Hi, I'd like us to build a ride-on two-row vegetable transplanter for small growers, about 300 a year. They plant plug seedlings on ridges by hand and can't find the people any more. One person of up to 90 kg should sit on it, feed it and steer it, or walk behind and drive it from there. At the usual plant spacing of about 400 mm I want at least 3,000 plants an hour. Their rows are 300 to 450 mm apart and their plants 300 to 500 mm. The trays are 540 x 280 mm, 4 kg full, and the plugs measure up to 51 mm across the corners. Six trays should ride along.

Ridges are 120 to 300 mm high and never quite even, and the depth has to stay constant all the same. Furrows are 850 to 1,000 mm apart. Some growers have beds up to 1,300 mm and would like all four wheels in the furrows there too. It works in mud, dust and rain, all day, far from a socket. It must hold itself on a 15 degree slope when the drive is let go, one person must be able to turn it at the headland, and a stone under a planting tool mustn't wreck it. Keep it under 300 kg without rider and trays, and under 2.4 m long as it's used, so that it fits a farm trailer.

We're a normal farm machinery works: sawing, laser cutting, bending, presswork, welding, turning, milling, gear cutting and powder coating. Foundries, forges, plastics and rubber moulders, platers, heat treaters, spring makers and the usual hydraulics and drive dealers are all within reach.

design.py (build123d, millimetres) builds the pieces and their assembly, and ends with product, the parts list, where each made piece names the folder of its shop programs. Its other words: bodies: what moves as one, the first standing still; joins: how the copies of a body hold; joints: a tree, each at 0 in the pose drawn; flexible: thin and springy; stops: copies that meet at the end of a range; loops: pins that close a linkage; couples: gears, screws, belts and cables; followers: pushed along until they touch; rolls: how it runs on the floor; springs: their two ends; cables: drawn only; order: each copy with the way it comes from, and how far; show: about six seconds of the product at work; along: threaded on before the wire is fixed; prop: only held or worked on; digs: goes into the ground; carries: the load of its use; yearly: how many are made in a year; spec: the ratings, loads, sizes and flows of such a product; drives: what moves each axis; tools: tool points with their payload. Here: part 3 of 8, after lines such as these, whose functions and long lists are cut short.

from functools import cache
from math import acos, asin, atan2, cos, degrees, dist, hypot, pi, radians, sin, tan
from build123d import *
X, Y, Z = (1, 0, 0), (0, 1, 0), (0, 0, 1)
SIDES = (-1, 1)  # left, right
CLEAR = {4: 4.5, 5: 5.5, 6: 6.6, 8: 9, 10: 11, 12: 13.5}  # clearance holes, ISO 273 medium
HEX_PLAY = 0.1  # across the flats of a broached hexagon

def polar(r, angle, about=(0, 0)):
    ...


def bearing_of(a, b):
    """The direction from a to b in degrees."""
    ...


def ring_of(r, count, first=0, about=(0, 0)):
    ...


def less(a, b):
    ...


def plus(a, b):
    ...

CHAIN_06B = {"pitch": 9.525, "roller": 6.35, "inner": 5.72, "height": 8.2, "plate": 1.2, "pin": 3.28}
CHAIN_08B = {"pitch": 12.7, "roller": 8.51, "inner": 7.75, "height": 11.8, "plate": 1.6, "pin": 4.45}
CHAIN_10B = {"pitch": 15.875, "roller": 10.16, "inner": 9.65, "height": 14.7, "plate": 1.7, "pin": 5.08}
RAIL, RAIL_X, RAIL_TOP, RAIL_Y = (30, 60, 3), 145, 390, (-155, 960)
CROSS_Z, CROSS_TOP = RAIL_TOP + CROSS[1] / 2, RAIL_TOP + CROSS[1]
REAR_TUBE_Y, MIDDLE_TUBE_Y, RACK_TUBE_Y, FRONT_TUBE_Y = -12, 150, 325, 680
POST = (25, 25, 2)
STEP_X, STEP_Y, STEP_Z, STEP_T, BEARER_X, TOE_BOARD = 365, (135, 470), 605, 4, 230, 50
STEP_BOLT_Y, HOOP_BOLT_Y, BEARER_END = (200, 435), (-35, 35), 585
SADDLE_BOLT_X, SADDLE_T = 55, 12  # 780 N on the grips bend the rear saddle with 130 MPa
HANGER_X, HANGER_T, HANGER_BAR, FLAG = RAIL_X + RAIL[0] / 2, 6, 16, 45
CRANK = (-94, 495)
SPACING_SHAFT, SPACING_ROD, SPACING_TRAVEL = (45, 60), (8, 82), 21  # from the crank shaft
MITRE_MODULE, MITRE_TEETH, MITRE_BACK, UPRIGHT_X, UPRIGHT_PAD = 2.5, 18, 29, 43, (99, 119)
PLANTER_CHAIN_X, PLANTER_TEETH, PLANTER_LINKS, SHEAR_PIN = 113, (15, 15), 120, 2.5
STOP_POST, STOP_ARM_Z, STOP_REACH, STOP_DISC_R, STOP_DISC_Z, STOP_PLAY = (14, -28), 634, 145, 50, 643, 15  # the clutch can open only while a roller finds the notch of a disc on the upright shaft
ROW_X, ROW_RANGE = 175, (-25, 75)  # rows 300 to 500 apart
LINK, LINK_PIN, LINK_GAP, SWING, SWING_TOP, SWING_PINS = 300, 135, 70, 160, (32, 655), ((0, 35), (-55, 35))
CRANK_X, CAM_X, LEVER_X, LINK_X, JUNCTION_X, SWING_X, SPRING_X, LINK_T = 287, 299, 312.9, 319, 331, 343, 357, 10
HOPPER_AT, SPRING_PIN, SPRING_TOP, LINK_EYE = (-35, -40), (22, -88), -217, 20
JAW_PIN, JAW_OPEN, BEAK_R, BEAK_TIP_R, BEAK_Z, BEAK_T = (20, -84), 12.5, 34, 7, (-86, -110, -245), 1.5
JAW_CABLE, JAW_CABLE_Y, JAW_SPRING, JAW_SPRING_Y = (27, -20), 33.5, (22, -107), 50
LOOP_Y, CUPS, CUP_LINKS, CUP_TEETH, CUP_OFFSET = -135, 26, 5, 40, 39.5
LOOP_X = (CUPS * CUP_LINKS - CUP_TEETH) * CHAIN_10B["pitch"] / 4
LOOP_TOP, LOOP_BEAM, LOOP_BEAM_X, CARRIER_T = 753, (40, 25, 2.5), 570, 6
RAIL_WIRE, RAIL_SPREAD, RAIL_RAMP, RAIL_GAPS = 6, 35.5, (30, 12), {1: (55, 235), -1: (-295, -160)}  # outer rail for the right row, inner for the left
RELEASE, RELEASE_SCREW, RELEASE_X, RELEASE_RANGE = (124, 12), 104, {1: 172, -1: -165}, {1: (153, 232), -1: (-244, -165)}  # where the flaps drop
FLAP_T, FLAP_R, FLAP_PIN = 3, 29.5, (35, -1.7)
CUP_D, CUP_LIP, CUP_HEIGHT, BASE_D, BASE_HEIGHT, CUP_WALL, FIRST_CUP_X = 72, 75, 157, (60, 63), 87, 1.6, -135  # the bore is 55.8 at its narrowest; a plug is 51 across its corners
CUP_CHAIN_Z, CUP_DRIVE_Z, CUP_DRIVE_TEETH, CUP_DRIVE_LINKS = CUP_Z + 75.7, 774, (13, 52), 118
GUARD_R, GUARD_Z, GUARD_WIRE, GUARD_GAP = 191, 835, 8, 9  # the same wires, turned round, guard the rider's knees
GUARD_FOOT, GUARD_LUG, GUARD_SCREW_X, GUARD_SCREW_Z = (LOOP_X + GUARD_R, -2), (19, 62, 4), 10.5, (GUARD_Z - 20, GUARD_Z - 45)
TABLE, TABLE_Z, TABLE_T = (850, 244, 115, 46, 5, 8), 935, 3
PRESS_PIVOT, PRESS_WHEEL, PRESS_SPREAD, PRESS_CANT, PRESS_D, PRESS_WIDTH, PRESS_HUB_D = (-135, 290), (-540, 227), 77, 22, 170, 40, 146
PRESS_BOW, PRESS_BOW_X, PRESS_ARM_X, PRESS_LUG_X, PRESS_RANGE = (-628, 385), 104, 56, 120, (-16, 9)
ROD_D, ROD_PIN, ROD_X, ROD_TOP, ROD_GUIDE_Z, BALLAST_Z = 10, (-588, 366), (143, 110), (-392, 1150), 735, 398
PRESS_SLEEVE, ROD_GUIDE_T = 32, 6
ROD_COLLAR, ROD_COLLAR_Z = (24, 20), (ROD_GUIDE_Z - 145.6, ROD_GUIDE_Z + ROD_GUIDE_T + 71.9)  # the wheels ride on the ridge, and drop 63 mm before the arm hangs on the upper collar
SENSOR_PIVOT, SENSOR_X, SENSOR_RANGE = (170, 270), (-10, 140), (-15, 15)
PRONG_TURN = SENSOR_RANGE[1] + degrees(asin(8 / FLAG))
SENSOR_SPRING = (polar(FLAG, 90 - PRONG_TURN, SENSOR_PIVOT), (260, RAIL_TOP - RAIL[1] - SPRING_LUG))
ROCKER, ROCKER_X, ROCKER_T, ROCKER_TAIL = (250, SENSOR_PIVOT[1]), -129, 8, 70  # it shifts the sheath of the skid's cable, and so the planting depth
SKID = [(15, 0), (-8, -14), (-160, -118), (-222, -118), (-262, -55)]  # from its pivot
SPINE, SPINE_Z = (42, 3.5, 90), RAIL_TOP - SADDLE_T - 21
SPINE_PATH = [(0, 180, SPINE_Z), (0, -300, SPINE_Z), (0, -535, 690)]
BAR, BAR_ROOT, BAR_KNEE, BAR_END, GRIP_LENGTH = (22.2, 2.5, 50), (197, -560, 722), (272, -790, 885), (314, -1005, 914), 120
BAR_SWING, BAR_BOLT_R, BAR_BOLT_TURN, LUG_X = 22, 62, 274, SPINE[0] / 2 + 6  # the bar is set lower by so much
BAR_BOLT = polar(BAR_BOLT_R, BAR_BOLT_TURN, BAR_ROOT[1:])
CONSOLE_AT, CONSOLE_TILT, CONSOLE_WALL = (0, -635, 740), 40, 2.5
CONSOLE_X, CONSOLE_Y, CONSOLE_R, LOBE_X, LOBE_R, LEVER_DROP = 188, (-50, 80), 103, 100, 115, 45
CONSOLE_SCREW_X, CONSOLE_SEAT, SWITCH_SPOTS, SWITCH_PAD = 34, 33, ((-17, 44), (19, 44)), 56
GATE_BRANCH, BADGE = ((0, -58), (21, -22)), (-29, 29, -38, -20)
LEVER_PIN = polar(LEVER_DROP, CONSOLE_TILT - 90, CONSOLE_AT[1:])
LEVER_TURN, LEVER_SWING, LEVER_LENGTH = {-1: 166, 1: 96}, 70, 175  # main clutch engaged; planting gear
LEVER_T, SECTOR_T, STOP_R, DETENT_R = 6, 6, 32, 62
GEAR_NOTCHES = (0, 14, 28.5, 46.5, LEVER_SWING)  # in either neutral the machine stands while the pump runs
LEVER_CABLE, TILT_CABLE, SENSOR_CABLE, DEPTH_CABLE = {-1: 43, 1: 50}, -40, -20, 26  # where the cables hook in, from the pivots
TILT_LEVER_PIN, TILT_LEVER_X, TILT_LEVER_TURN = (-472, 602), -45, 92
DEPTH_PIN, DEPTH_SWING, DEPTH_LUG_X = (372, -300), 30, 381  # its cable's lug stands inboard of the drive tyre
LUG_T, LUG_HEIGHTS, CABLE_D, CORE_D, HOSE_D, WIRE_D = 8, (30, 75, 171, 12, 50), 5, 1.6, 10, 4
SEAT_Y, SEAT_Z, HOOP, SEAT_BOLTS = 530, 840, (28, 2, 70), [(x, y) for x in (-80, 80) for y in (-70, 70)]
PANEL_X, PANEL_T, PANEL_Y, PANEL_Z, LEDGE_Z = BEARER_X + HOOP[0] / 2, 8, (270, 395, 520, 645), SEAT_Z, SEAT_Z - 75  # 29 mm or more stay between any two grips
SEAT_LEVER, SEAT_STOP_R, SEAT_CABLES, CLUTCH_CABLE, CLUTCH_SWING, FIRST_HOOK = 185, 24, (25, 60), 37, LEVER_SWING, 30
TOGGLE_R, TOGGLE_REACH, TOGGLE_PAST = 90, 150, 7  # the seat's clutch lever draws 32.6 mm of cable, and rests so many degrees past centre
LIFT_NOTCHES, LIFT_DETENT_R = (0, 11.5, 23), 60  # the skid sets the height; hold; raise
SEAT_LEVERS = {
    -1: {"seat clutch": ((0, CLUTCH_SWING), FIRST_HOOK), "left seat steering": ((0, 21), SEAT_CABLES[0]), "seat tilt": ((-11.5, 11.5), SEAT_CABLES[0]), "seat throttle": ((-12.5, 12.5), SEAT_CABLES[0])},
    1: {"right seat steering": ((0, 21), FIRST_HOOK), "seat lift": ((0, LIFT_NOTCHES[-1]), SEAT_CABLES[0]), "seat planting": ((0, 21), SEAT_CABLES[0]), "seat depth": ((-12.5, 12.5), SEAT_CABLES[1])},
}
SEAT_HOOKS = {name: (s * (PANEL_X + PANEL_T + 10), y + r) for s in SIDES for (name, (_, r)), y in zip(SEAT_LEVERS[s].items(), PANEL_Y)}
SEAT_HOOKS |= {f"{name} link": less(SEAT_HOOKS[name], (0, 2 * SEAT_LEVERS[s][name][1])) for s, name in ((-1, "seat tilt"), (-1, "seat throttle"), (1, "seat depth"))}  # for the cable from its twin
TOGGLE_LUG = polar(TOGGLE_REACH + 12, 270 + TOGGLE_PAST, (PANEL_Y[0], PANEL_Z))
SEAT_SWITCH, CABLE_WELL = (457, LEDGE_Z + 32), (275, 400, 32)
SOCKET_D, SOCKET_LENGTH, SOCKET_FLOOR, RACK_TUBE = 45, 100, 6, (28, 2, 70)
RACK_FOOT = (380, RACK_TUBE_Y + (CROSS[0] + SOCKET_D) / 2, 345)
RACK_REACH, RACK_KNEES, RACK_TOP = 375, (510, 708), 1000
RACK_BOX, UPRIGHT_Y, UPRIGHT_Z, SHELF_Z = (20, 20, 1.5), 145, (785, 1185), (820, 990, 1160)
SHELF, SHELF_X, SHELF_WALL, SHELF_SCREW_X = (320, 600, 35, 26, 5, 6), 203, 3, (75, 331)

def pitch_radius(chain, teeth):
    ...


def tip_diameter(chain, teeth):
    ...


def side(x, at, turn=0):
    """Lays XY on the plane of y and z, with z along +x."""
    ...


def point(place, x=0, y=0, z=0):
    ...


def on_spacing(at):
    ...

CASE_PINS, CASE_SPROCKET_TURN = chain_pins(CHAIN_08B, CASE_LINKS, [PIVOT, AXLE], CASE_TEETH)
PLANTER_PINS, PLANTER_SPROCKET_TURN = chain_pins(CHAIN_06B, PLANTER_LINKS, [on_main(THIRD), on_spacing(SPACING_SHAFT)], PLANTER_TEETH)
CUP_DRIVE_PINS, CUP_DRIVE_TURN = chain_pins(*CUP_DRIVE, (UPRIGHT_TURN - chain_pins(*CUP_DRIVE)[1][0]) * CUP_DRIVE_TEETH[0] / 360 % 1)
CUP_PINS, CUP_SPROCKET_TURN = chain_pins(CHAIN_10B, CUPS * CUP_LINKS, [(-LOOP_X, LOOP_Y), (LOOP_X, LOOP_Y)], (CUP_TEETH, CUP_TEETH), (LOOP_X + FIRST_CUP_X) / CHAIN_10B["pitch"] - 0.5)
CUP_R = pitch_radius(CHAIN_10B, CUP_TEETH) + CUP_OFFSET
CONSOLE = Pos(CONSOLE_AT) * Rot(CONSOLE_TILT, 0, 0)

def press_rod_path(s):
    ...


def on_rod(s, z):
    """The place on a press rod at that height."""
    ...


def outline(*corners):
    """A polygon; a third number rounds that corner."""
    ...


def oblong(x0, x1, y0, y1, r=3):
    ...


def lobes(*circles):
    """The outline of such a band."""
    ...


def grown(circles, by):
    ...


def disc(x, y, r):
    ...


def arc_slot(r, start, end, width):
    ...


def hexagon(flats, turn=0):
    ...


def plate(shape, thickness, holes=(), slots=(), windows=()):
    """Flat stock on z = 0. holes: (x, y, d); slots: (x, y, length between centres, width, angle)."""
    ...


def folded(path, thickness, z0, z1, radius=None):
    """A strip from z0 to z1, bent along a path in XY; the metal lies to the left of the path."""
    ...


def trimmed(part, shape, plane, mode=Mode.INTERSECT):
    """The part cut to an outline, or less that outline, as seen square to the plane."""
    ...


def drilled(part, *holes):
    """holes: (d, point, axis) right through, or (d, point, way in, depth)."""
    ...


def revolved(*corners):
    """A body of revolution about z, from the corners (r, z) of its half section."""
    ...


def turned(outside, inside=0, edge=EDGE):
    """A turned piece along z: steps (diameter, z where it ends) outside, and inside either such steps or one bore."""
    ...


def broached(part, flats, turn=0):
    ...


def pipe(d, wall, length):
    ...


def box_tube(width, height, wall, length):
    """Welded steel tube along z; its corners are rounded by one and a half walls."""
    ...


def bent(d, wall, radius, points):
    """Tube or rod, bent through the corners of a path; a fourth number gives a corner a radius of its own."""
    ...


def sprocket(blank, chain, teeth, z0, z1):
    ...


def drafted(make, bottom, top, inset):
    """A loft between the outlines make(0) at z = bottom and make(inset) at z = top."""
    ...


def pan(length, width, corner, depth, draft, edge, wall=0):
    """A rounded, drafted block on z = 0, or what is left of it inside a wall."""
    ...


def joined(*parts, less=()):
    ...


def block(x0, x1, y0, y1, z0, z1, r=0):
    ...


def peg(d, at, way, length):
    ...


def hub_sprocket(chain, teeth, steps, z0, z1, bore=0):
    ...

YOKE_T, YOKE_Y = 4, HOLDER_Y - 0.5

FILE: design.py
@cache
def make_jaw_yoke():
    """One ear ends in a knuckle and the other in a fork, so that two yokes open together. z is up."""
    (px, pz), (cx, cz) = JAW_PIN, JAW_CABLE
    web = BEAK_R + YOKE_T
    yoke = folded([(-8, -YOKE_Y), (web, -YOKE_Y), (web, YOKE_Y), (-8, YOKE_Y)], YOKE_T, -114, cz + 7, 4)
    back = [(web + 1, -114), (web + 1, pz + 8), (px + 7, pz + 8, 2), (cx + 2.9, cz + 6, 3), (cx - 6, cz + 6, 3)]
    ear = [(px - 8, pz + 14), (-8, pz + 14), (-8, pz - 14), (px - 8, pz - 14), (px - 6, -114, 4)]
    yoke = trimmed(yoke, outline(*back, *ear), Plane.XZ)
    beside_knuckle = outline((-9, pz - 15), (12, pz - 15), (12, pz + 15), (-9, pz + 15)) - disc(-0.35, pz, 5) - outline((0, pz - 3), (13, pz - 3), (13, pz + 3), (0, pz + 3))
    inside_fork = oblong(-12, 7, pz - 5.1, pz + 5.1, 3) + outline((-9, pz - 15), (-2.5, pz - 15), (-2.5, pz + 15), (-9, pz + 15))
    cuts = [Plane.XZ.offset(k * YOKE_Y - 5) * plate(shape, 10) for k, shape in ((1, beside_knuckle), (-1, inside_fork))]
    return drilled(joined(yoke, less=cuts), (4, (px, 0, pz), Y), (4, (JAW_SPRING[0], 0, JAW_SPRING[1]), Y), (3, (cx - 1, 0, cz), Y))


def beak_body(under, past=0):
    top, knee, tip = BEAK_Z
    return revolved((0, top + past), (BEAK_R - under, top + past), (BEAK_R - under, knee, 20), (BEAK_TIP_R - under, tip), *[(BEAK_TIP_R - under - 0.2 * past, tip - past)] * bool(past), (0, tip - past))


@cache
def make_beak_half():
    return joined(beak_body(0), less=[beak_body(BEAK_T), block(-50, 0.2, -50, 50, -300, 0)])


@cache
def make_jaw_spring():
    return pipe(9, 1.2, 2 * JAW_SPRING[0] - 5)


# ---------------------------------------------------------------- Cup loop
# A chain carries the cups

LOOP_BOTTOM, LOOP_FOOT_T, STUB_SLEEVE, TABLE_SLEEVE = LOOP_TOP - POST[1], 8, (20, 2), (18, 2)  # the stubs' bolts have play in their sleeves, to tighten the chains


@cache
def make_loop_foot():
    return plate(oblong(-48, 48, -17, 17), LOOP_FOOT_T, [(x, 0, CLEAR[8]) for x in (-35, 35)])


@cache
def make_loop_post():
    return box_tube(*POST, LOOP_BOTTOM - CROSS_TOP - LOOP_FOOT_T)


@cache
def make_loop_front_tube():
    return box_tube(*POST, 2 * (LOOP_X + 28))


@cache
def make_loop_tie():
    return box_tube(*POST, REAR_TUBE_Y - POST[0] / 2 - LOOP_Y - LOOP_BEAM[0] / 2)


@cache
def make_loop_beam():
    """The guards' feet stand in its ends."""
    feet = [(GUARD_WIRE + 0.5, (y, LOOP_BEAM[1] / 2, LOOP_BEAM_X + s * GUARD_FOOT[0]), (0, -1, 0), LOOP_BEAM[2] + 1) for s in SIDES for y in (GUARD_FOOT[1], GUARD_GAP - GUARD_FOOT[1])]
    return drilled(box_tube(*LOOP_BEAM, 2 * LOOP_BEAM_X), *[(STUB_SLEEVE[0], (0, 0, LOOP_BEAM_X + s * LOOP_X), Y) for s in SIDES], *feet)


@cache
def make_beam_sleeve():
    return pipe(*STUB_SLEEVE, LOOP_BEAM[1])


@cache
def make_chain_guard():
    """Over the planter chain's rear sprocket."""
    y, z = on_spacing(SPACING_SHAFT)
    return folded([(y - 35, z - 25), (y - 35, z + 34), (100, z + 34)], 2, PLANTER_CHAIN_X - 10, RAIL_X - POST[0] / 2, 12)

@cache
def make_swing_bracket():
    front, rear = [plus(SWING_TOP, p) for p in SWING_PINS]
    shape = outline((rear[0] - 15, rear[1] - 15, 14), (front[0] + 15, front[1] - 15, 14), (front[0] + 15, front[1] + 12, 14), (REAR_TUBE_Y + 12, LOOP_BOTTOM), (rear[0] - 15, LOOP_BOTTOM))
    return plate(shape, LINK_T, [(*front, 10), (*rear, 10)])


CARRIER_Y = CUP_R + RAIL_SPREAD + 8
DEPTH_STOPS = [polar(24, k * (DEPTH_SWING + degrees(asin((ROD_D + 5) / 2 / 24))), DEPTH_PIN) for k in SIDES]
RELEASE_Y = {k: -CUP_R - k * (RAIL_SPREAD + RAIL_WIRE / 2 + 0.2 + RELEASE[1] / 2) for k in SIDES}  # beside each rail


def release_tongue(k, root, origin):
    """The strip under a release slide, and the slot for its screw."""
    near, far = [x + RELEASE_SCREW - origin for x in RELEASE_RANGE[k]]
    return oblong(near - 10, root - origin, RELEASE_Y[k] - 11, RELEASE_Y[k] + 11, 4), ((near + far) / 2, RELEASE_Y[k], far - near - 0.5, CLEAR[5], 0)


def rail_carrier(s):
    """Carries both rails at a sprocket; the balance spring hooks into it. The right one has the depth lever's quadrant."""
    shape, holes, origin = oblong(-25, 25, -CARRIER_Y, CARRIER_Y, 6), [(0, 0, STUB_SLEEVE[0] - 2 * STUB_SLEEVE[1]), (s * (SPRING_X - LOOP_X), SPRING_TOP - LOOP_Y, 5)], (LOOP_X, LOOP_Y)
    if s < 0:
        return plate(shape, CARRIER_T, holes)
    tongue, slot = release_tongue(1, LOOP_X + 10, LOOP_X)
    holes += [(*less(DEPTH_PIN, origin), 6), *[(*less(p, origin), 5) for p in DEPTH_STOPS]]
    return plate(shape + tongue + disc(*less(DEPTH_PIN, origin), 32), CARRIER_T, holes, [slot])


@cache
def make_left_rail_carrier():
    return rail_carrier(-1)


@cache
def make_right_rail_carrier():
    return rail_carrier(1)


@cache
def make_middle_carrier():
    """It also steadies the top of the upright shaft."""
    at, (tongue, slot) = (UPRIGHT_X, CRANK[0] - LOOP_Y), release_tongue(-1, 0, 0)
    return plate(oblong(-20, 20, -GUARD_R - GUARD_WIRE / 2, GUARD_R + GUARD_GAP + GUARD_WIRE / 2, 2) + tongue + lobes((0, at[1] - 20, 19), (*at, 19), (0, at[1] + 20, 19)), CARRIER_T, [(*at, 21)], [slot])


@cache
def make_release_slide():
    """Carries the flaps on past the rail's end; it is set so that they drop over the funnel."""
    return plate(oblong(0, RELEASE[0], -RELEASE[1] / 2, RELEASE[1] / 2, 2), RAIL_WIRE, [(RELEASE_SCREW, 0, 5)])


def flap_rail_path(k):
    """The outer (k = 1) or inner rail, from the ramp that shuts the flaps once round the loop."""
    r, (left, right) = CUP_R + k * RAIL_SPREAD, RAIL_GAPS[k]
    return [(left, -r, -RAIL_RAMP[1]), (left - RAIL_RAMP[0], -r, 0, 20), (-LOOP_X - r, -r, 0), (-LOOP_X - r, r, 0), (LOOP_X + r, r, 0), (LOOP_X + r, -r, 0), (right, -r, 0)]


@cache
def make_outer_flap_rail():
    return bent(RAIL_WIRE, 0, CUP_R + RAIL_SPREAD, flap_rail_path(1))


@cache
def make_inner_flap_rail():
    return bent(RAIL_WIRE, 0, CUP_R - RAIL_SPREAD, flap_rail_path(-1))


def guard_path(s):
    x, y = GUARD_FOOT
    return [(s * 1, -GUARD_R, 0), (s * x, -GUARD_R, 0, GUARD_R - 30), (s * x, y, 0), (s * x, y, LOOP_TOP - LOOP_BEAM[1] + LOOP_BEAM[2] - GUARD_Z)]


@cache
def make_left_guard():
    return bent(GUARD_WIRE, 0, 14, guard_path(-1))


@cache
def make_right_guard():
    return bent(GUARD_WIRE, 0, 14, guard_path(1))


@cache
def make_guard_post():
    foot = LOOP_TOP + CARRIER_T
    return plate(outline((-20, 0), (20, 0), (20, GUARD_Z - foot - 8, 5), (-20, GUARD_Z - foot - 8, 5)), CARRIER_T, [(s * GUARD_SCREW_X, z - foot, 5) for s in SIDES for z in GUARD_SCREW_Z])


@cache
def make_guard_lug():
    """Each half of a guard is screwed to the post by one."""
    width, height, thickness = GUARD_LUG
    return plate(oblong(-width / 2, width / 2, 7 - height, 7), thickness, [(0, z - GUARD_Z, CLEAR[5]) for z in GUARD_SCREW_Z])


HUB_Z, TABLE_BAR = (764, CUP_CHAIN_Z + 14), (40, 20, 1.5)
STUB_TOP = TABLE_Z - TABLE_BAR[1]


@cache
def make_sprocket_stub():
    """The cup sprocket turns on it, and the table stands on it."""
    z = lambda height: height - LOOP_TOP - CARRIER_T
    stub = turned([(30, z(HUB_Z[0] - 2)), (19.95, z(HUB_Z[1] + 2.2)), (19, z(HUB_Z[1] + 3.5)), (19.95, z(STUB_TOP))], edge=0.3)
    return drilled(stub, (12, (0, 0, 0), Z, 28), (10, (0, 0, z(STUB_TOP)), (0, 0, -1), 24))


@cache
def make_sprocket_hub():
    z = lambda height: height - HUB_Z[0]
    return turned([(38, z(CUP_DRIVE_Z + 2.5)), (42, z(CUP_CHAIN_Z - 4)), (38, z(HUB_Z[1]))], 26)


def plate_sprocket(chain, teeth, thickness, windows):
    r = pitch_radius(chain, teeth)
    blank = drilled(pipe(tip_diameter(chain, teeth), 0, thickness), (38.2, (0, 0, 0), Z), *[(windows, (*p, 0), Z) for p in ring_of(round(r / 2 + 8), 6)])
    return sprocket(blank, chain, teeth, 0, thickness)


@cache
def make_cup_sprocket():
    return plate_sprocket(CHAIN_10B, CUP_TEETH, 8, 48)


@cache
def make_loop_drive_sprocket():
    return plate_sprocket(CHAIN_06B, CUP_DRIVE_TEETH[1], 5, 32)


UPRIGHT_ENDS = (CRANK[1] + 16, CUP_DRIVE_Z + 20)


@cache
def make_upright_shaft():
    return drilled(pipe(15, 0, UPRIGHT_ENDS[1] - UPRIGHT_ENDS[0]), (4, (0, 0, CRANK[1] + MITRE_BACK + 4 - UPRIGHT_ENDS[0]), X), (4, (0, 0, CUP_DRIVE_Z + 11 - UPRIGHT_ENDS[0]), X), (4, (0, 0, STOP_DISC_Z + 16 - UPRIGHT_ENDS[0]), X))


@cache
def make_upright_spacer():
    return pipe(20, 2.4, UPRIGHT_PAD[0] - 4.2 - MITRE_BACK - 10)


@cache
def make_upright_pinion():
    return drilled(hub_sprocket(CHAIN_06B, CUP_DRIVE_TEETH[0], [(24, 10.4), (None, 15.6), (24, 31)], 10.4, 15.6, 15.05), (4, (0, 0, 24), X))


CUP_SPIGOT, CATCH_D, CATCH_Z = BASE_D[1] / 2 - CUP_WALL - 0.1, 5, -6.5  # two barbs on the cup snap into holes in the base


def base_bore():
    return revolved((0, 0), (BASE_D[0] / 2 - CUP_WALL, 0), (CUP_SPIGOT + 0.05, BASE_HEIGHT - 3), (CUP_SPIGOT + 0.05, BASE_HEIGHT), (0, BASE_HEIGHT))


BASE_EAR_T, HINGE_GAP = 3, 16
BASE_HOLES = [hole for k in SIDES for hole in ((3, (FLAP_PIN[0], k * HINGE_GAP / 2, FLAP_PIN[1]), (0, k, 0)), (CATCH_D, (0, k * (CUP_SPIGOT - 1), BASE_HEIGHT + CATCH_Z), (0, k, 0)))]
BASE_PINS = [(k * CHAIN_10B["pitch"] / 2, -CUP_OFFSET) for k in SIDES]


@cache
def make_cup_base():
    """Its ear sits on two long pins of the chain; the flap hangs between its two ribs."""
    tube = revolved((0, 0), (BASE_D[0] / 2, 0), (BASE_D[1] / 2, BASE_HEIGHT), (0, BASE_HEIGHT))
    ear = Pos(0, 0, BASE_HEIGHT - BASE_EAR_T) * plate(outline((-20, -20), (-14, -CUP_OFFSET - 7, 4), (14, -CUP_OFFSET - 7, 4), (20, -20)), BASE_EAR_T, [(*p, 5) for p in BASE_PINS])
    ribs = []
    for k in SIDES:
        y = k * (HINGE_GAP / 2 + 1.2)
        ribs.append(drafted(lambda by: outline((24, y - 1.7 + by), (40.4 - by, y - 1.7 + by), (40.4 - by, y + 1.7 - by), (24, y + 1.7 - by)), BASE_HEIGHT, 0, 0.8))
        ribs.append(block(30.4, 39.6, y - 0.9, y + 0.9, -6, 0))
    return drilled(joined(tube, ear, *ribs, less=[base_bore()]), *[(*hole, 10) for hole in BASE_HOLES])


@cache
def make_blue_cup_base():
    return make_cup_base()


def cup_bore():
    """With a window over each barb, through which the core forms its face."""
    top = CUP_HEIGHT - BASE_HEIGHT
    bore = revolved((0, -9), (CUP_SPIGOT - 1.9, -9), (CUP_SPIGOT - 1.6, 1.6), (BASE_D[1] / 2 - 1.4, 3), (CUP_D / 2 - CUP_WALL, top), (0, top))
    window = drafted(lambda by: outline((-1.2 - by, 25), (1.2 + by, 25), (1.2 + by, CUP_SPIGOT + 0.6 + by), (-1.2 - by, CUP_SPIGOT + 0.6 + by)), CATCH_Z + 2.1, 12, 0.3)
    return joined(bore, window, Rot(0, 0, 180) * window)


@cache
def make_cup():
    top = CUP_HEIGHT - BASE_HEIGHT
    body = revolved((0, -9), (CUP_SPIGOT - 0.4, -9), (CUP_SPIGOT, -3), (CUP_SPIGOT, 0), (BASE_D[1] / 2, 0), (CUP_D / 2, top - CUP_WALL), (CUP_LIP / 2, top - CUP_WALL), (CUP_LIP / 2, top), (0, top))
    barb = side(-1.2, (0, 0)) * plate(outline((CUP_SPIGOT - 1, CATCH_Z - 2), (CUP_SPIGOT - 0.5, CATCH_Z - 2), (CUP_SPIGOT + 0.6, CATCH_Z + 1.5), (CUP_SPIGOT + 0.6, CATCH_Z + 2.1), (CUP_SPIGOT - 1, CATCH_Z + 2.1)), 2.4)
    return joined(body, barb, Rot(0, 0, 180) * barb, less=[cup_bore()])


@cache
def make_flap():
    """Its wing rides on the outer rail or, turned over, on the inner one. The hinge is the y axis."""
    x, half = -FLAP_PIN[0], HINGE_GAP / 2 - 0.2
    leaf = disc(x, 0, FLAP_R) + outline((-26, 10), (-7, 10), (-7, RAIL_SPREAD + 10, 3), (-19, RAIL_SPREAD + 10, 3), (-19, FLAP_R, 4)) + outline((x, -half), (0, -half), (0, half), (x, half))
    return drilled(joined(Pos(0, 0, -FLAP_T / 2) * plate(leaf, FLAP_T), peg(7, (0, -half, 0), Y, 2 * half)), (3.2, (0, 0, 0), Y))


@cache
def make_table_bar():
    half = LOOP_X + 25
    return drilled(box_tube(*TABLE_BAR, 2 * half), *[(TABLE_SLEEVE[0], (0, 0, half + s * LOOP_X), Y) for s in SIDES])


@cache
def make_table_sleeve():
    """It also goes through the table, so that the bolt clamps steel."""
    return pipe(*TABLE_SLEEVE, TABLE_BAR[1] + TABLE_T)


# The tray lies on two wires and against a rail. All three rise from feet inside the table, clear of the cups' rims
TRAY_WIRE, TRAY_FOOT, TRAY_RAIL_X, TRAY_BEARER_Y = 6, TABLE_Z + TABLE_T + 3, 316, 66
TRAY_Z = TABLE_Z + TABLE[3] + 1
TRAY_RAIL = [(s * TRAY_RAIL_X, y, z) for s in SIDES for y, z in [(0, TRAY_FOOT), (0, 1012), (-144, 1012)][::-s]]
TRAY_BEARER = [(s * TRAY_RAIL_X, 0, z) for s in SIDES for z in (TRAY_FOOT, TRAY_Z - TRAY_WIRE / 2)[::-s]]


@cache
def make_tray_rail():
    return bent(TRAY_WIRE, 0, 10, TRAY_RAIL)


@cache
def make_tray_bearer():
    return bent(TRAY_WIRE, 0, 10, TRAY_BEARER)


@cache
def make_tray_foot():
    """The table's bolt goes through it."""
    x = TRAY_RAIL_X - LOOP_X
    return plate(outline((x - 9, -TRAY_BEARER_Y - 9, 5), (x + 12, -TRAY_BEARER_Y - 9, 8), (16, -14, 10), (16, 14, 10), (x + 12, TRAY_BEARER_Y + 9, 8), (x - 9, TRAY_BEARER_Y + 9, 5)), 3, [(0, 0, CLEAR[10])])


@cache
def make_table():
    """Drawn upside down, as it is formed."""
    return drilled(joined(pan(*TABLE), less=[pan(*TABLE, TABLE_T)]), *[(TABLE_SLEEVE[0] + 0.5, (s * LOOP_X, 0, 0), Z) for s in SIDES])


# ---------------------------------------------------------------- Press wheels and ridge sensor


@cache
def make_pivot_bar():
    return pipe(HANGER_BAR, 0, 2 * (HANGER_X + HANGER_T + 4))


@cache
def make_pivot_flag():
    """Welded to the bar's end and screwed to the hanger."""
    return plate(lobes((0, 0, 15), (0, FLAG, 9)), 4, [(0, 0, HANGER_BAR + 0.2), (0, FLAG, CLEAR[6])])


@cache
def make_press_sleeve():
    return turned([(26, PRESS_SLEEVE)], HANGER_BAR + 0.15)


def press_arm_path(s):
    """It turns outward behind the sweep of the planter's row bar."""
    y, z = PRESS_PIVOT
    return [(s * PRESS_ARM_X, y - 13, z), (s * PRESS_ARM_X, -440, z), (s * (PRESS_LUG_X - 8), -505, 342), (s * (PRESS_LUG_X - 8), -620, 342)]


@cache
def make_left_press_arm():
    return bent(16, 0, 40, press_arm_path(-1))


@cache
def make_right_press_arm():
    return bent(16, 0, 40, press_arm_path(1))


PRESS_BOW_PATH = [(-PRESS_BOW_X, 0, -112), (-PRESS_BOW_X, 0, 0), (PRESS_BOW_X, 0, 0), (PRESS_BOW_X, 0, -112)]


@cache
def make_press_bow():
    return bent(14, 0, 24, PRESS_BOW_PATH)


@cache
def make_press_lug():
    y, z = PRESS_BOW
    return plate(outline((y - 15, 332, 5), (y + 70, 332, 5), (y + 52, z - 7, 8), (y + 15, z), (y - 15, z, 3)), 6, [(*ROD_PIN, ROD_D + 0.4), (y, z, 14.1)])


BRACKET_A, BRACKET_BACK, BRACKET_T, SCRAPER_BOLT = 24, PRESS_WHEEL[0] - PRESS_BOW[0] + 7, 4, 30


def wheel_bracket(k):
    """Carries the axle beside the tyre and turns in behind it. Drawn for the wheel at k, with z up the wheel's plane."""
    path = [(-18, -BRACKET_BACK - BRACKET_T), (BRACKET_A + BRACKET_T, -BRACKET_BACK - BRACKET_T), (BRACKET_A + BRACKET_T, 18)]
    shape = outline((-110, 14), (-78, 14), (0, -20, 16), (24, 0, 10), (0, 24, 16), (-78, 78), (-110, 78))
    bracket = trimmed(folded(path, BRACKET_T, -30, 78), shape, Plane.YZ)
    bracket = drilled(bracket, (12.5, (BRACKET_A, 0, 0), X), (CLEAR[6], (0, -BRACKET_BACK, SCRAPER_BOLT), Y))
    with BuildPart() as piece:
        add(bracket)
        if k < 0:
            mirror(about=Plane.YZ, mode=Mode.REPLACE)
    return piece.part


def on_bracket(s, k):
    return Pos(s * ROW_X + k * PRESS_SPREAD, *PRESS_WHEEL) * Rot(0, k * PRESS_CANT, 0)


@cache
def make_left_wheel_bracket():
    return wheel_bracket(-1)


@cache
def make_right_wheel_bracket():
    return wheel_bracket(1)


@cache
def make_scraper():
    """x is along the machine, y up the wheel's plane; the slot sets its edge to the tyre."""
    back = -BRACKET_BACK - BRACKET_T
    blade = folded([(back - 2, SCRAPER_BOLT + 18), (back - 2, -12), (back + 16, -36)], 2, -19, 19)
    slot = Plane.YZ * Pos(SCRAPER_BOLT, 0) * oblong(-8, 8, -3.3, 3.3, 3.2)
    with BuildPart() as scraper:
        add(blade)
        extrude(slot, amount=150, both=True, mode=Mode.SUBTRACT)
    return scraper.part


@cache
def make_press_spacer():
    return pipe(18, 2.8, BRACKET_A - 8)


PRESS_RIM, PRESS_SEAT = 15, 31.92  # half the hub's width; its bearing's seat


def press_hub_bore(stock=0):
    """Seat of a 3201 bearing, with a shoulder that the soil presses against it; it is moulded with stock and draft, and bored."""
    return revolved((0, -11), (13, -11), (13, -8), (PRESS_SEAT / 2 - stock, -8), (PRESS_SEAT / 2 - stock / 2, 11), (0, 11))


def press_hub(stock=0):
    r = PRESS_HUB_D / 2
    right = [(10, 11), (19, 11), (19.4, 1.5), (r - 3.4, 1.5), (r - 3, PRESS_RIM), (r - 0.3, PRESS_RIM)]
    wheel = revolved(*right, (r, 0), *[(x, -z) for x, z in right[::-1]])
    fin = Pos(18, 0, 0) * Rot(0, 90, 0) * plate(outline((-9, -0.8), (0, -1), (9, -0.8), (9, 0.8), (0, 1), (-9, 0.8)), r - 20)
    with BuildPart() as hub:
        add(wheel)
        with PolarLocations(0, 6):
            add(fin)
        add(press_hub_bore(stock), mode=Mode.SUBTRACT)
    return hub.part


@cache
def make_press_hub():
    return press_hub()


def press_hub_outline():
    r = PRESS_HUB_D / 2
    return revolved((0, PRESS_RIM), (r - 0.3, PRESS_RIM), (r, 0), (r - 0.3, -PRESS_RIM), (0, -PRESS_RIM))


@cache
def make_press_tyre():
    """Moulded round the hub's rim."""
    r, half, land = PRESS_D / 2, PRESS_WIDTH / 2, PRESS_HUB_D / 2
    return revolved((land - 2, -half), (r - 2, -half, 7), (r, 0, 60), (r - 2, half, 7), (land - 2, half), (land - 2.5, PRESS_RIM), (land - 0.3, PRESS_RIM), (land, 0), (land - 0.3, -PRESS_RIM), (land - 2.5, -PRESS_RIM))


ROD_KEEPERS = (PRESS_LUG_X - 1.9, PRESS_LUG_X + 7.9)


def press_rod(s):
    """The inner pair of holes takes the keepers when the unit is set for rows of 300."""
    return drilled(bent(ROD_D, 0, 12, press_rod_path(s)), *[(3, (s * (x + by), ROD_PIN[0] - 6, ROD_PIN[1]), Y, 12) for x in ROD_KEEPERS for by in (0, ROW_RANGE[0])])


@cache
def make_left_press_rod():
    return press_rod(-1)


@cache
def make_right_press_rod():
    return press_rod(1)


@cache
def make_ballast():
    return drilled(turned([(50, 56)], ROD_D + 0.5, 1.5), (6, (0, 0, 28), X, 26))


@cache
def make_rod_collar():
    return drilled(turned([ROD_COLLAR], ROD_D + 0.2), (6, (0, 0, ROD_COLLAR[1] / 2), X, 13))


KNOB = 60


def knob_bore():
    r = ROD_D / 2
    return revolved((0, 0), (r, 0), (r - 0.2, 22), (r - 0.2, 25), (r - 0.6, 25), (r - 1.1, KNOB - 4), (0, KNOB - 4))


def knob():
    return joined(revolved((0, 0), (8.4, 0), (7.8, KNOB, 4), (0, KNOB)), less=[knob_bore()])


@cache
def make_rod_knob():
    return knob()


@cache
def make_sensor_sleeve():
    return pipe(22, 2.8, 2 * HANGER_X - 1)


SKID_PATH = [(0, -13.5), (-24, -13.5), *SKID[2:]]


@cache
def make_skid():
    """Rides on the ridge ahead of the right beak."""
    return folded([*SKID_PATH[:0:-1], (14, -13.5)], 2.5, *SENSOR_X, 8)


@cache
def make_skid_bar():
    return pipe(12, 0, 420)


@cache
def make_sensor_finger():
    """Pulls the lift spool's cable, and meets the buzzer's switch when the skid drops off the ridge's end."""
    return plate(lobes((0, 0, 16), (38, 0, 6)) + lobes((0, 0, 14), (0, SENSOR_CABLE, 6)), 6, [(0, 0, 22.2), (0, SENSOR_CABLE, 4)])


@cache
def make_sensor_stop():
    """Its prongs meet the flag's screw at both ends of the skid's travel."""
    left, right = [Rot(0, 0, 90 + k * PRONG_TURN) * lobes((0, 0, 5), (FLAG + 3, 0, 5)) for k in SIDES]
    return plate(disc(0, 0, 17) + left + right, 6, [(0, 0, 22.2), (*less(SENSOR_SPRING[0], SENSOR_PIVOT), 3)])


SENSOR_SPRING_ENDS = [(HANGER_X - 7, *polar(r, bearing_of(*SENSOR_SPRING), at)) for r, at in zip((6.2, -9.2), SENSOR_SPRING)]


@cache
def make_sensor_spring():
    """Takes a third of the skid's weight; the rest works the spool."""
    return pipe(12, 1, dist(*SENSOR_SPRING_ENDS))


@cache
def make_depth_rocker():
    return plate(lobes((0, SENSOR_CABLE, 11), (0, 0, 13)) + lobes((0, 0, 12), (0, ROCKER_TAIL, 8)), ROCKER_T, [(0, 0, 10.1), (0, SENSOR_CABLE, 10), (0, ROCKER_TAIL, 4)])


# ---------------------------------------------------------------- Spine, handlebar and console


@cache
def make_spine():
    return bent(*SPINE, SPINE_PATH)


@cache
def make_spine_saddle():
    return plate(oblong(-70, 70, -17, 17, 6), SADDLE_T, [(s * SADDLE_BOLT_X, 0, CLEAR[8]) for s in SIDES])


BAR_PATH = [(-x, y, z) for x, y, z in (BAR_END, BAR_KNEE, BAR_ROOT)] + [BAR_ROOT, BAR_KNEE, BAR_END]


@cache
def make_handlebar():
    return bent(*BAR, BAR_PATH)


@cache
def make_handle_lug():
    """Welded to each side of the spine: the bar lies in its notch, the levers' shaft goes through it, the console stands on it."""
    land = [point(CONSOLE, 0, y, CONSOLE_SEAT - 5)[1:] for y in (14, -14)]
    y, z, r = *BAR_ROOT[1:], BAR[0] / 2 + 0.15
    notch = [(y + r, ROD_GUIDE_Z), (y + r, z - r, r - 0.01), (y - r, z - r, r - 0.01), (y - r, ROD_GUIDE_Z)]
    shape = outline((-500, 612, 10), (-478, 640, 10), (-495, ROD_GUIDE_Z), *notch, *land, (LEVER_PIN[0] - 14, LEVER_PIN[1] - 18, 14), (BAR_BOLT[0] - 16, BAR_BOLT[1] - 16, 14))
    return plate(shape, 6, [(*LEVER_PIN, 16.2), (*BAR_BOLT, 12.5)])


@cache
def make_handle_spacer():
    return pipe(22, 4.5, SPINE[0])


@cache
def make_bar_quadrant():
    """Welded to the bar; one bolt clamps both to the lugs. x points to the middle of its slot."""
    half, r = BAR_SWING / 2, BAR[0] / 2
    shape = lobes((0, 0, 20), (*polar(BAR_BOLT_R, -half), 17), (*polar(BAR_BOLT_R, half), 17))
    return plate(shape, 6, windows=[arc_slot(BAR_BOLT_R, 0.2 - half, half - 0.2, 12.5), outline((-30, -r), (r, -r, r - 0.01), (r, r, r - 0.01), (-30, r))])


@cache
def make_console_seat():
    return plate(oblong(-44, 44, -14, 14), 5, [(s * CONSOLE_SCREW_X, 0, 5) for s in SIDES])


@cache
def make_rod_guide():
    """The press rods slide through its long slots, with the units set 350 to 500 apart; the short one is the tilt lever's gate."""
    x, y = point(on_rod(1, ROD_GUIDE_Z))[0], point(on_rod(1, ROD_GUIDE_Z + ROD_GUIDE_T / 2))[1]
    end = x + ROW_RANGE[1] + 20
    shape = outline((-end, y - 22, 18), (-60, y - 30), (60, y - 30), (end, y - 22, 18), (end, y + 22, 18), (0, y + 22), (-25, y + 60, 8), (-65, y + 60, 8), (-75, y + 22), (-end, y + 22, 18))
    gate = polar(ROD_GUIDE_Z + ROD_GUIDE_T / 2 - TILT_LEVER_PIN[1], TILT_LEVER_TURN, TILT_LEVER_PIN)[0]
    return plate(shape, ROD_GUIDE_T, slots=[(s * (x + ROW_RANGE[1] / 2 - 1), y, ROW_RANGE[1] + 2, ROD_D + 6, 0) for s in SIDES], windows=[oblong(TILT_LEVER_X - LEVER_T - 1, TILT_LEVER_X + 1, gate - 29.5, gate + 29.1, 1)])


SECTOR_X = LOBE_X - LEVER_T / 2 - 1  # a friction washer lies between its face and the lever


def lever_sector(s):
    """The lever's pin runs in its slot; the gear lever's ball drops into its holes. x points along the lever as it stands."""
    rim, holes = (DETENT_R + 8, [(*polar(DETENT_R, a), 3) for a in GEAR_NOTCHES]) if s > 0 else (STOP_R + 10, [])
    start = min(0, s * LEVER_SWING)
    fan = outline((0, 0), polar(200, start - 18), polar(200, start + LEVER_SWING / 2), polar(200, start + LEVER_SWING + 18))
    with BuildSketch() as shape:
        add(fan)
        Circle(rim, mode=Mode.INTERSECT)
        fillet(shape.vertices().sort_by_distance((0, 0, 0))[1:], 4)
        Circle(16)
    return plate(shape.sketch, SECTOR_T, [(0, 0, 16.1), *holes], windows=[arc_slot(STOP_R, start + 0.3, start + LEVER_SWING - 0.3, 6.5)])


@cache
def make_clutch_sector():
    return lever_sector(-1)


@cache
def make_gear_sector():
    return lever_sector(1)


@cache
def make_lever_shaft():
    length = 2 * SECTOR_X
    return drilled(turned([(16, length)]), (8, (0, 0, 0), Z, 20), (8, (0, 0, length), (0, 0, -1), 20))


@cache
def make_tilt_lever_stud():
    return drilled(turned([(18, -TILT_LEVER_X - SPINE[0] / 2)]), (8, (0, 0, 0), Z))


def lever(length, holes, *tails):
    """Its tang takes a grip; a cable hooks into a hole in its shank or its tail."""
    shape = lobes((0, 0, 14), (length - 45, 0, 6)) + lobes((length - 50, 0, 5), (length - 10, 0, 5))
    for tail in tails:
        shape += lobes((0, 0, 12), tail)
    return plate(shape, LEVER_T, [(0, 0, 10.2), *holes])


@cache
def make_clutch_lever():
    """One push-pull cable ties it to the seat's clutch lever."""
    return lever(LEVER_LENGTH, [(LEVER_CABLE[-1], 0, 4), (STOP_R, 0, 6)])


@cache
def make_gear_lever():
    return lever(LEVER_LENGTH, [(LEVER_CABLE[1], 0, 4), (STOP_R, 0, 6), (DETENT_R, 0, 8)])


def seat_lever(reach):
    """One hole takes the cable to its work, the other that from its twin."""
    return lever(SEAT_LEVER, [(-SEAT_STOP_R, 0, 6), *[(0, k * reach, 4) for k in SIDES]], *[(0, k * reach, 7) for k in SIDES], (-SEAT_STOP_R, 0, 9))


@cache
def make_seat_lever():
    return seat_lever(SEAT_CABLES[0])


@cache
def make_seat_depth_lever():
    return seat_lever(SEAT_CABLES[1])


@cache
def make_lift_lever():
    return lever(SEAT_LEVER, [(-SEAT_STOP_R, 0, 6), (0, -SEAT_CABLES[0], 4), (0, -LIFT_DETENT_R, 8)], (0, -LIFT_DETENT_R, 9), (-SEAT_STOP_R, 0, 9))


CLUTCH_HOOK = polar(CLUTCH_CABLE, -90 - CLUTCH_SWING / 2)


@cache
def make_seat_clutch_lever():
    """The idler's cable hangs on a screw in its shank. Upright, it is past centre, and the cable holds it on its stop; 30 N on the grip take it there, or 46 at the console."""
    return lever(SEAT_LEVER, [(-SEAT_STOP_R, 0, 6), (*CLUTCH_HOOK, 4), (TOGGLE_R, 0, 6)], (*CLUTCH_HOOK, 7), (-SEAT_STOP_R, 0, 9))


TILT_LEVER_LENGTH = 305


@cache
def make_tilt_lever():
    return lever(TILT_LEVER_LENGTH, [(TILT_CABLE, 0, 4)], (TILT_CABLE, 0, 7))


def grip_bore():
    return joined(drafted(lambda by: oblong(-5.6 + by, 5.6 - by, -LEVER_T / 2 - 0.15 + by, LEVER_T / 2 + 0.15 - by, 0.5), 0, 43, 0.4))


def lever_grip():
    """Pushed on to a lever's tang."""
    return joined(drafted(lambda by: oblong(-10.5 + by, 10.5 - by, -7 + by, 7 - by, 6.5 - by), 0, 46, 0.6), drafted(lambda by: oblong(-9.9 + by, 9.9 - by, -6.4 + by, 6.4 - by, 5.9 - by), 46, 48, 1.6), less=[grip_bore()])


@cache
def make_orange_grip():
    return lever_grip()


@cache
def make_green_grip():
    return lever_grip()


@cache
def make_grey_grip():
    return lever_grip()


def console_body(wall):
    """The console's outside, or its inside: a barrel with a lobe for each lever, curved about the levers' shaft."""
    def crowned(plan, r, edge):
        with BuildPart() as piece:
            extrude(plan, amount=LOBE_R - LEVER_DROP + 2, dir=Z, taper=4)
            with Locations((0, 0, -LEVER_DROP)):
                Cylinder(r - wall, 500, rotation=(0, 90, 0), mode=Mode.INTERSECT)
            fillet(piece.faces().sort_by(lambda f: f.center().Z)[-1].edges(), edge - wall)
        return piece.part

    barrel = crowned(oblong(-CONSOLE_X + wall, CONSOLE_X - wall, CONSOLE_Y[0] + wall, CONSOLE_Y[1] - wall, 16 - wall), CONSOLE_R, 7)
    plans = [lobes(*grown([(s * LOBE_X, -53, 39), (s * LOBE_X + 38, 68, 18), (s * LOBE_X - 38, 68, 18)], -wall)) for s in SIDES]
    pads = [Pos(x, y, 20) * revolved((0, 0), (16 - wall, 0), (14.5 - wall, SWITCH_PAD - 20 - wall), (0, SWITCH_PAD - 20 - wall)) for x, y in SWITCH_SPOTS]
    return joined(barrel, *[crowned(plan, LOBE_R, 9) for plan in plans], *pads)


def console_room():
    bosses = [Pos(s * CONSOLE_SCREW_X, 0, CONSOLE_SEAT) * revolved((0, 0), (7.5, 0), (8.2, 24), (0, 24)) for s in SIDES]
    return joined(console_body(CONSOLE_WALL), less=bosses)


def console_openings():
    """Gates, switch holes and screw wells. The gear lever's gate has a slanted branch."""
    gates = [drafted(lambda by: oblong(s * LOBE_X - 6 - by, s * LOBE_X + 6 + by, -73 - by, 72 + by, 4), 20, 72, 1) for s in SIDES]
    wells = [Pos(s * CONSOLE_SCREW_X, 0, CONSOLE_SEAT) * revolved((0, 0), (2.75, 0), (2.75, 2.5), (5.3, 2.5), (5.9, 28), (0, 28)) for s in SIDES]
    return gates + [drafted(gate_branch, 20, 72, 1)] + wells + [peg(16.2, (x, y, SWITCH_PAD - CONSOLE_WALL), Z, CONSOLE_WALL) for x, y in SWITCH_SPOTS]


def gate_branch(by):
    (x, y), (u, v) = GATE_BRANCH
    return lobes((LOBE_X + x, y, 5.5 + by), (LOBE_X + u, v, 3.5 + by))


def recess(radius, plan):
    """A shallow field in a face that is curved about the levers' shaft."""
    skin = joined(peg(2 * radius + 10, (-200, 0, -LEVER_DROP), X, 400), less=[peg(2 * radius - 1.6, (-200, 0, -LEVER_DROP), X, 400)])
    return trimmed(joined(skin, less=[block(-300, 300, -200, 200, -200, 0)]), plan, Plane.XY)


def console_fields():
    """One on each lobe, which leaves a rim round the gate, and one for the maker's badge."""
    plans = [lobes((s * LOBE_X, -52, 25), (s * LOBE_X + 30, 62, 10), (s * LOBE_X - 30, 62, 10)) - oblong(s * LOBE_X - 11, s * LOBE_X + 11, -90, 90) for s in SIDES]
    return [recess(LOBE_R, plans[0]), recess(LOBE_R, plans[1] - gate_branch(4)), recess(CONSOLE_R, oblong(*BADGE, 7))]


@cache
def make_console():
    return joined(console_body(0), less=[console_room(), *console_fields(), *console_openings()])


DEPTH_ROD = [(9, 0, -5.5), (38, 0, -5.5), (64, 0, -70), (102, 0, -70)]


@cache
def make_depth_lever():
    return bent(ROD_D, 0, 14, DEPTH_ROD)


@cache
def make_depth_lever_hub():
    return turned([(18, 11)], 8.1)


# ---------------------------------------------------------------- Seat and racks

HOOP_FOOT_T = 6
HOOP_PATH = [(-BEARER_X, 0, 0), (-BEARER_X, 0, SEAT_Z - STEP_Z - HOOP_FOOT_T), (BEARER_X, 0, SEAT_Z - STEP_Z - HOOP_FOOT_T), (BEARER_X, 0, 0)]


@cache
def make_seat_hoop():
    return bent(*HOOP, HOOP_PATH)


@cache
def make_hoop_foot():
    return plate(oblong(-20, 20, -50, 50, 6), HOOP_FOOT_T, [(0, y, CLEAR[8]) for y in HOOP_BOLT_Y])

def lever_panel(s):
    """Welded to the hoop's leg, at the rider's hand; each lever's pin runs in a slot, and the lift lever's ball drops into three holes."""
    first, last, top, foot = PANEL_Y[0] - 40, PANEL_Y[-1] + 72, PANEL_Z + 16, LEDGE_Z - 50
    notches = [(*polar(LIFT_DETENT_R, a, (PANEL_Y[1], PANEL_Z)), 3) for a in LIFT_NOTCHES]
    y, z = TOGGLE_LUG
    rear = [(first, LEDGE_Z - 4, 15)] if s > 0 else [(first, LEDGE_Z + 30, 15), (y - 16, z - 8, 6), (y + 16, z - 8, 6), (y + 40, LEDGE_Z - 12, 15)]
    shape = outline((SEAT_Y - 16, foot, 5), (SEAT_Y + 16, foot, 5), (last, LEDGE_Z - 4, 10), (last, top, 30), (first, top, 30), *rear)
    slots = [Pos(y, PANEL_Z) * arc_slot(SEAT_STOP_R, 270.5 + a, 269.5 + b, 6.5) for y, ((a, b), _) in zip(PANEL_Y, SEAT_LEVERS[s].values())]
    if s > 0:
        shape += disc(*notches[-1][:2], 16)
    slots += [oblong(y + 42, y + 83, LEDGE_Z + 22, PANEL_Z - 16, 7) for y in PANEL_Y[:-1:2]]
    return plate(shape, PANEL_T, [(y, PANEL_Z, 8) for y in PANEL_Y] + (notches if s > 0 else [(*SEAT_SWITCH, 16.2)]), windows=slots)


@cache
def make_left_lever_panel():
    return lever_panel(-1)


@cache
def make_right_lever_panel():
    return lever_panel(1)


@cache
def make_cable_ledge():
    """It has the holes of both sides."""
    holes = sorted({y for _, y in SEAT_HOOKS.values()})
    return plate(oblong(holes[0] - 11, holes[-1] + 11, -10, 10, 2), LUG_T, [(y, 0, 8) for y in holes])


@cache
def make_seat_plate():
    return plate(oblong(-100, 100, -88, 88, 15), 5, [(x, y, CLEAR[8]) for x, y in SEAT_BOLTS])


RACK_PATH = [(0, 0, RACK_FOOT[2] + SOCKET_FLOOR), (0, 0, RACK_KNEES[0]), (RACK_REACH, 0, RACK_KNEES[1]), (RACK_REACH, 0, RACK_TOP)]
RACK_X = (SOCKET_D + RACK_BOX[0]) / 2


@cache
def make_rack_post():
    return bent(*RACK_TUBE, RACK_PATH)


@cache
def make_rack_upright():
    """With a spare hole between each two shelves."""
    return drilled(box_tube(*RACK_BOX, UPRIGHT_Z[1] - UPRIGHT_Z[0]), *[(7, (0, 0, (low + high) / 2 - UPRIGHT_Z[0]), X) for low, high in zip(SHELF_Z, SHELF_Z[1:])])


@cache
def make_rack_rail():
    return box_tube(*RACK_BOX, 2 * UPRIGHT_Y - RACK_BOX[0])


SHELF_SCREW_Y = [k * UPRIGHT_Y + RACK_BOX[0] / 2 + 18 for k in SIDES]


@cache
def make_shelf_arm():
    """An angle that tapers to its tip; it runs along z, and y is up."""
    angle = folded([(28, 0), (0, 0), (0, -34)], 2, RACK_X - 10, 340)
    angle = trimmed(angle, outline((0, 5), (0, -34), (60, -34), (340, -15, 3), (340, 5)), Plane((0, 0, 0), Z, (-1, 0, 0)))
    return drilled(angle, *[(3.9, (18, 0, x), Y) for x in SHELF_SCREW_X], *[(6, (0, -13, x), X) for x in (70, 145, 220)])


def shelf_openings():
    """The windows in the floor, and the screw holes."""
    windows = [Pos(x, y, SHELF[3] - SHELF_WALL) * plate(oblong(-52, 52, -30, 30, 8), SHELF_WALL) for x in (-68, 68) for y in (-222, -68, 20, 108, 236)]
    return windows + [peg(5.5, (x - SHELF_X, -y, SHELF[3] - SHELF_WALL), Z, SHELF_WALL) for x in SHELF_SCREW_X for y in SHELF_SCREW_Y]


def shelf_notch():
    return drafted(lambda by: outline((-15 + by, -310), (125 - by, -310), (125 - by, 310), (-15 + by, 310)), 0, 14, 6)


@cache
def make_shelf():
    """Drawn upside down, as it is moulded."""
    return joined(pan(*SHELF), less=[pan(*SHELF, SHELF_WALL), shelf_notch(), *shelf_openings()])


# ---------------------------------------------------------------- Bought parts

HEADS = {3: (5.5, 2), 4: (7, 2.8), 5: (8, 3.5), 6: (10, 4), 8: (13, 5.3), 10: (16, 6.4), 12: (18, 7.5)}  # ISO 4017: across flats, height
NUTS = {4: 3.2, 5: 4.7, 6: 5.2, 8: 6.8, 10: 8.4, 12: 10.8, 16: 14.8}  # ISO 4032: height
WASHERS = {4: (4.3, 9, 0.8), 5: (5.3, 10, 1), 6: (6.4, 12, 1.6), 8: (8.4, 16, 1.6), 10: (10.5, 20, 2), 12: (13, 24, 2.5)}  # ISO 7089
BEARINGS = {"6201": (12, 32, 10), "6202": (15, 35, 11), "6203": (17, 40, 12), "6204": (20, 47, 14), "6205": (25, 52, 15), "6904": (20, 37, 9), "3200": (10, 30, 14), "3201": (12, 32, 16)}


def shank(d, length):
    return revolved((0, 0), (d / 2, 0), (d / 2, 0.6 - length), (d / 2 - 0.6, -length), (0, -length))


def hexagon_head(flats, height):
    r = flats / 2
    return trimmed(revolved((0, 0), (r, 0), (r * 1.2, height * 0.15), (r * 1.2, height * 0.85), (r, height), (0, height)), hexagon(flats), Plane.XY)


def bolt(d, length):
    return joined(hexagon_head(*HEADS[d]), shank(d, length))


def nut(d):
    return drilled(hexagon_head(HEADS[d][0], NUTS[d]), (d, (0, 0, 0), Z))


def lock_nut(d):
    """With a nylon ring."""
    flats, top = HEADS[d][0], NUTS[d] + 0.3 * d
    return drilled(joined(nut(d), revolved((0, NUTS[d]), (0.47 * flats, NUTS[d]), (0.4 * flats, top), (0, top))), (d, (0, 0, 0), Z))


def disc_spring(outside, bore, thickness):
    """Pressed to a quarter of its cone."""
    return revolved((bore / 2, 0.1), (outside / 2, 0), (outside / 2, thickness), (bore / 2, thickness + 0.1))


def washer(d):
    bore, outside, thickness = WASHERS[d]
    return pipe(outside, (outside - bore) / 2, thickness)


def socket_head(d, height, key):
    return joined(revolved((0, 0), (d / 2, 0), (d / 2, height - 0.5), (d / 2 - 0.5, height), (0, height)), less=[Pos(0, 0, height / 2) * plate(hexagon(key), height)])


def cap_screw(d, length):
    return joined(socket_head({3: 5.5, 4: 7, 5: 8.5, 6: 10, 8: 13}[d], d, 0.8 * d), shank(d, length))


def pan_screw(d, length):
    head = revolved((0, 0), (0.95 * d, 0), (0.95 * d, 0.72 * d, 0.45 * d), (0, 0.72 * d))
    return joined(head, shank(d, length), less=[block(-a, a, -b, b, 0.35 * d, d) for a, b in ((0.45 * d, 0.1 * d), (0.1 * d, 0.45 * d))])


def shoulder_screw(d, length, thread, thread_length):
    """Its origin is under the head."""
    return joined(socket_head(1.5 * d + (d < 12), round(0.66 * d, 1), d / 2), peg(d - 0.03, (0, 0, 0), (0, 0, -1), length), shank(thread, length + thread_length))


def set_screw(d, length):
    return joined(shank(d, length), less=[Pos(0, 0, -d / 2) * plate(hexagon(d / 2), d / 2)])


def raceway(number):
    """The inner ring's outside radius; the depth of its groove, and where that begins and ends."""
    bore, outside, width = BEARINGS[number]
    return round(bore + 0.32 * (outside - bore), 1) / 2, 1, 0.3 * width, 0.7 * width


def inner_ring(number, hexagon_bore=0):
    (bore, _, width), (r, depth, start, end) = BEARINGS[number], raceway(number)
    ring = turned([(2 * r, start), (2 * (r - depth), end), (2 * r, width)], 0 if hexagon_bore else bore, 0)
    return broached(ring, hexagon_bore - HEX_PLAY) if hexagon_bore else ring


def outer_ring(number):
    (bore, outside, width), (r, depth, start, end) = BEARINGS[number], raceway(number)
    r, seal = r + 0.1, outside / 2 - 0.16 * (outside - bore)
    balls = [(r, end - 0.1), (r - depth, end - 0.1), (r - depth, start + 0.1), (r, start + 0.1)]
    return revolved((r, 0.4), (seal, 0.4), (seal, 0), (outside / 2 - 0.3, 0), (outside / 2, 0.3), (outside / 2, width - 0.3), (outside / 2 - 0.3, width), (seal, width), (seal, width - 0.4), (r, width - 0.4), *balls)


def shaft_seal(shaft, outside, width):
    lip, rim, wall = shaft / 2, outside / 2, width / 5
    return revolved((lip + 0.02, 1), (lip + 1.3 * wall, 1), (lip + 1.7 * wall, width - wall), (rim - wall, width - wall), (rim - wall, 0), (rim, 0), (rim, width), (lip + wall, width), (lip + 0.02, 3))


def flanged_bush(bore, outside, length, flange, flange_t):
    """The flange's outer face is on z = 0."""
    return turned([(flange, flange_t), (outside, length)], bore + 0.04, 0.2)


def circlip(groove, thickness, lug, back, hole, wide, gap):
    """DIN 471, sprung into its groove; its gap is at -y."""
    inner, middle = groove / 2, gap / 2 + wide / 2
    with BuildPart() as ring:
        with BuildSketch() as flat:
            with Locations((0, 0.2 * back)):
                Circle(inner + 0.8 * back)
            with Locations((-middle, -0.6 * inner), (middle, -0.6 * inner)):
                Rectangle(wide, inner + lug, align=(Align.CENTER, Align.MAX))
            Circle(inner + lug, mode=Mode.INTERSECT)
            Circle(inner, mode=Mode.SUBTRACT)
            Rectangle(gap, inner + 2 * lug, align=(Align.CENTER, Align.MAX), mode=Mode.SUBTRACT)
            fillet(flat.vertices(), 0.15 * back)
            down = ((inner + lug - hole) ** 2 - middle**2) ** 0.5
            with Locations((-middle, -down), (middle, -down)):
                Circle(hole / 2, mode=Mode.SUBTRACT)
        extrude(amount=thickness)
    return ring.part


def spring_pin(d, length):
    return joined(peg(d, (0, 0, -length / 2), Z, length), less=[peg(0.6 * d, (0, 0, -length / 2), Z, length)])


def roller_chain(chain, pins, long_pins=()):
    """A closed chain in place; the pins listed stand out at +z."""
    p, inner, t = chain["pitch"], chain["inner"] / 2, chain["plate"]
    links = []
    for k, (a, b) in enumerate(zip(pins, [*pins[1:], pins[0]])):
        links.append(Pos(*a, 0) * Rot(0, 0, bearing_of(a, b)) * chain_link(p, chain["height"], inner, t, chain["roller"], chain["pin"], k % 2, k in long_pins))
    return Part(Compound([piece.solid() for piece in links]).wrapped)


@cache
def chain_link(pitch, height, inner, t, roller, pin, outer, long_pin):
    """Two side plates and the roller at their first pin."""
    side_plate, z = plate(lobes((0, 0, height / 2), (pitch, 0, height / 2)), t), inner + outer * t
    top = inner + 2 * t + 7.5 * long_pin
    return joined(Pos(0, 0, z) * side_plate, Pos(0, 0, -z - t) * side_plate, peg(roller, (0, 0, -inner), Z, 2 * inner), peg(pin, (0, 0, -inner - 2 * t), Z, top + inner + 2 * t))


@cache
def make_case_chain():
    return roller_chain(CHAIN_08B, CASE_PINS)


@cache
def make_planter_chain():
    return roller_chain(CHAIN_06B, PLANTER_PINS)


@cache
def make_loop_drive_chain():
    return roller_chain(CHAIN_06B, CUP_DRIVE_PINS)


@cache
def make_cup_chain():
    return roller_chain(CHAIN_10B, CUP_PINS, [k for k in range(CUPS * CUP_LINKS) if k % CUP_LINKS < 2])
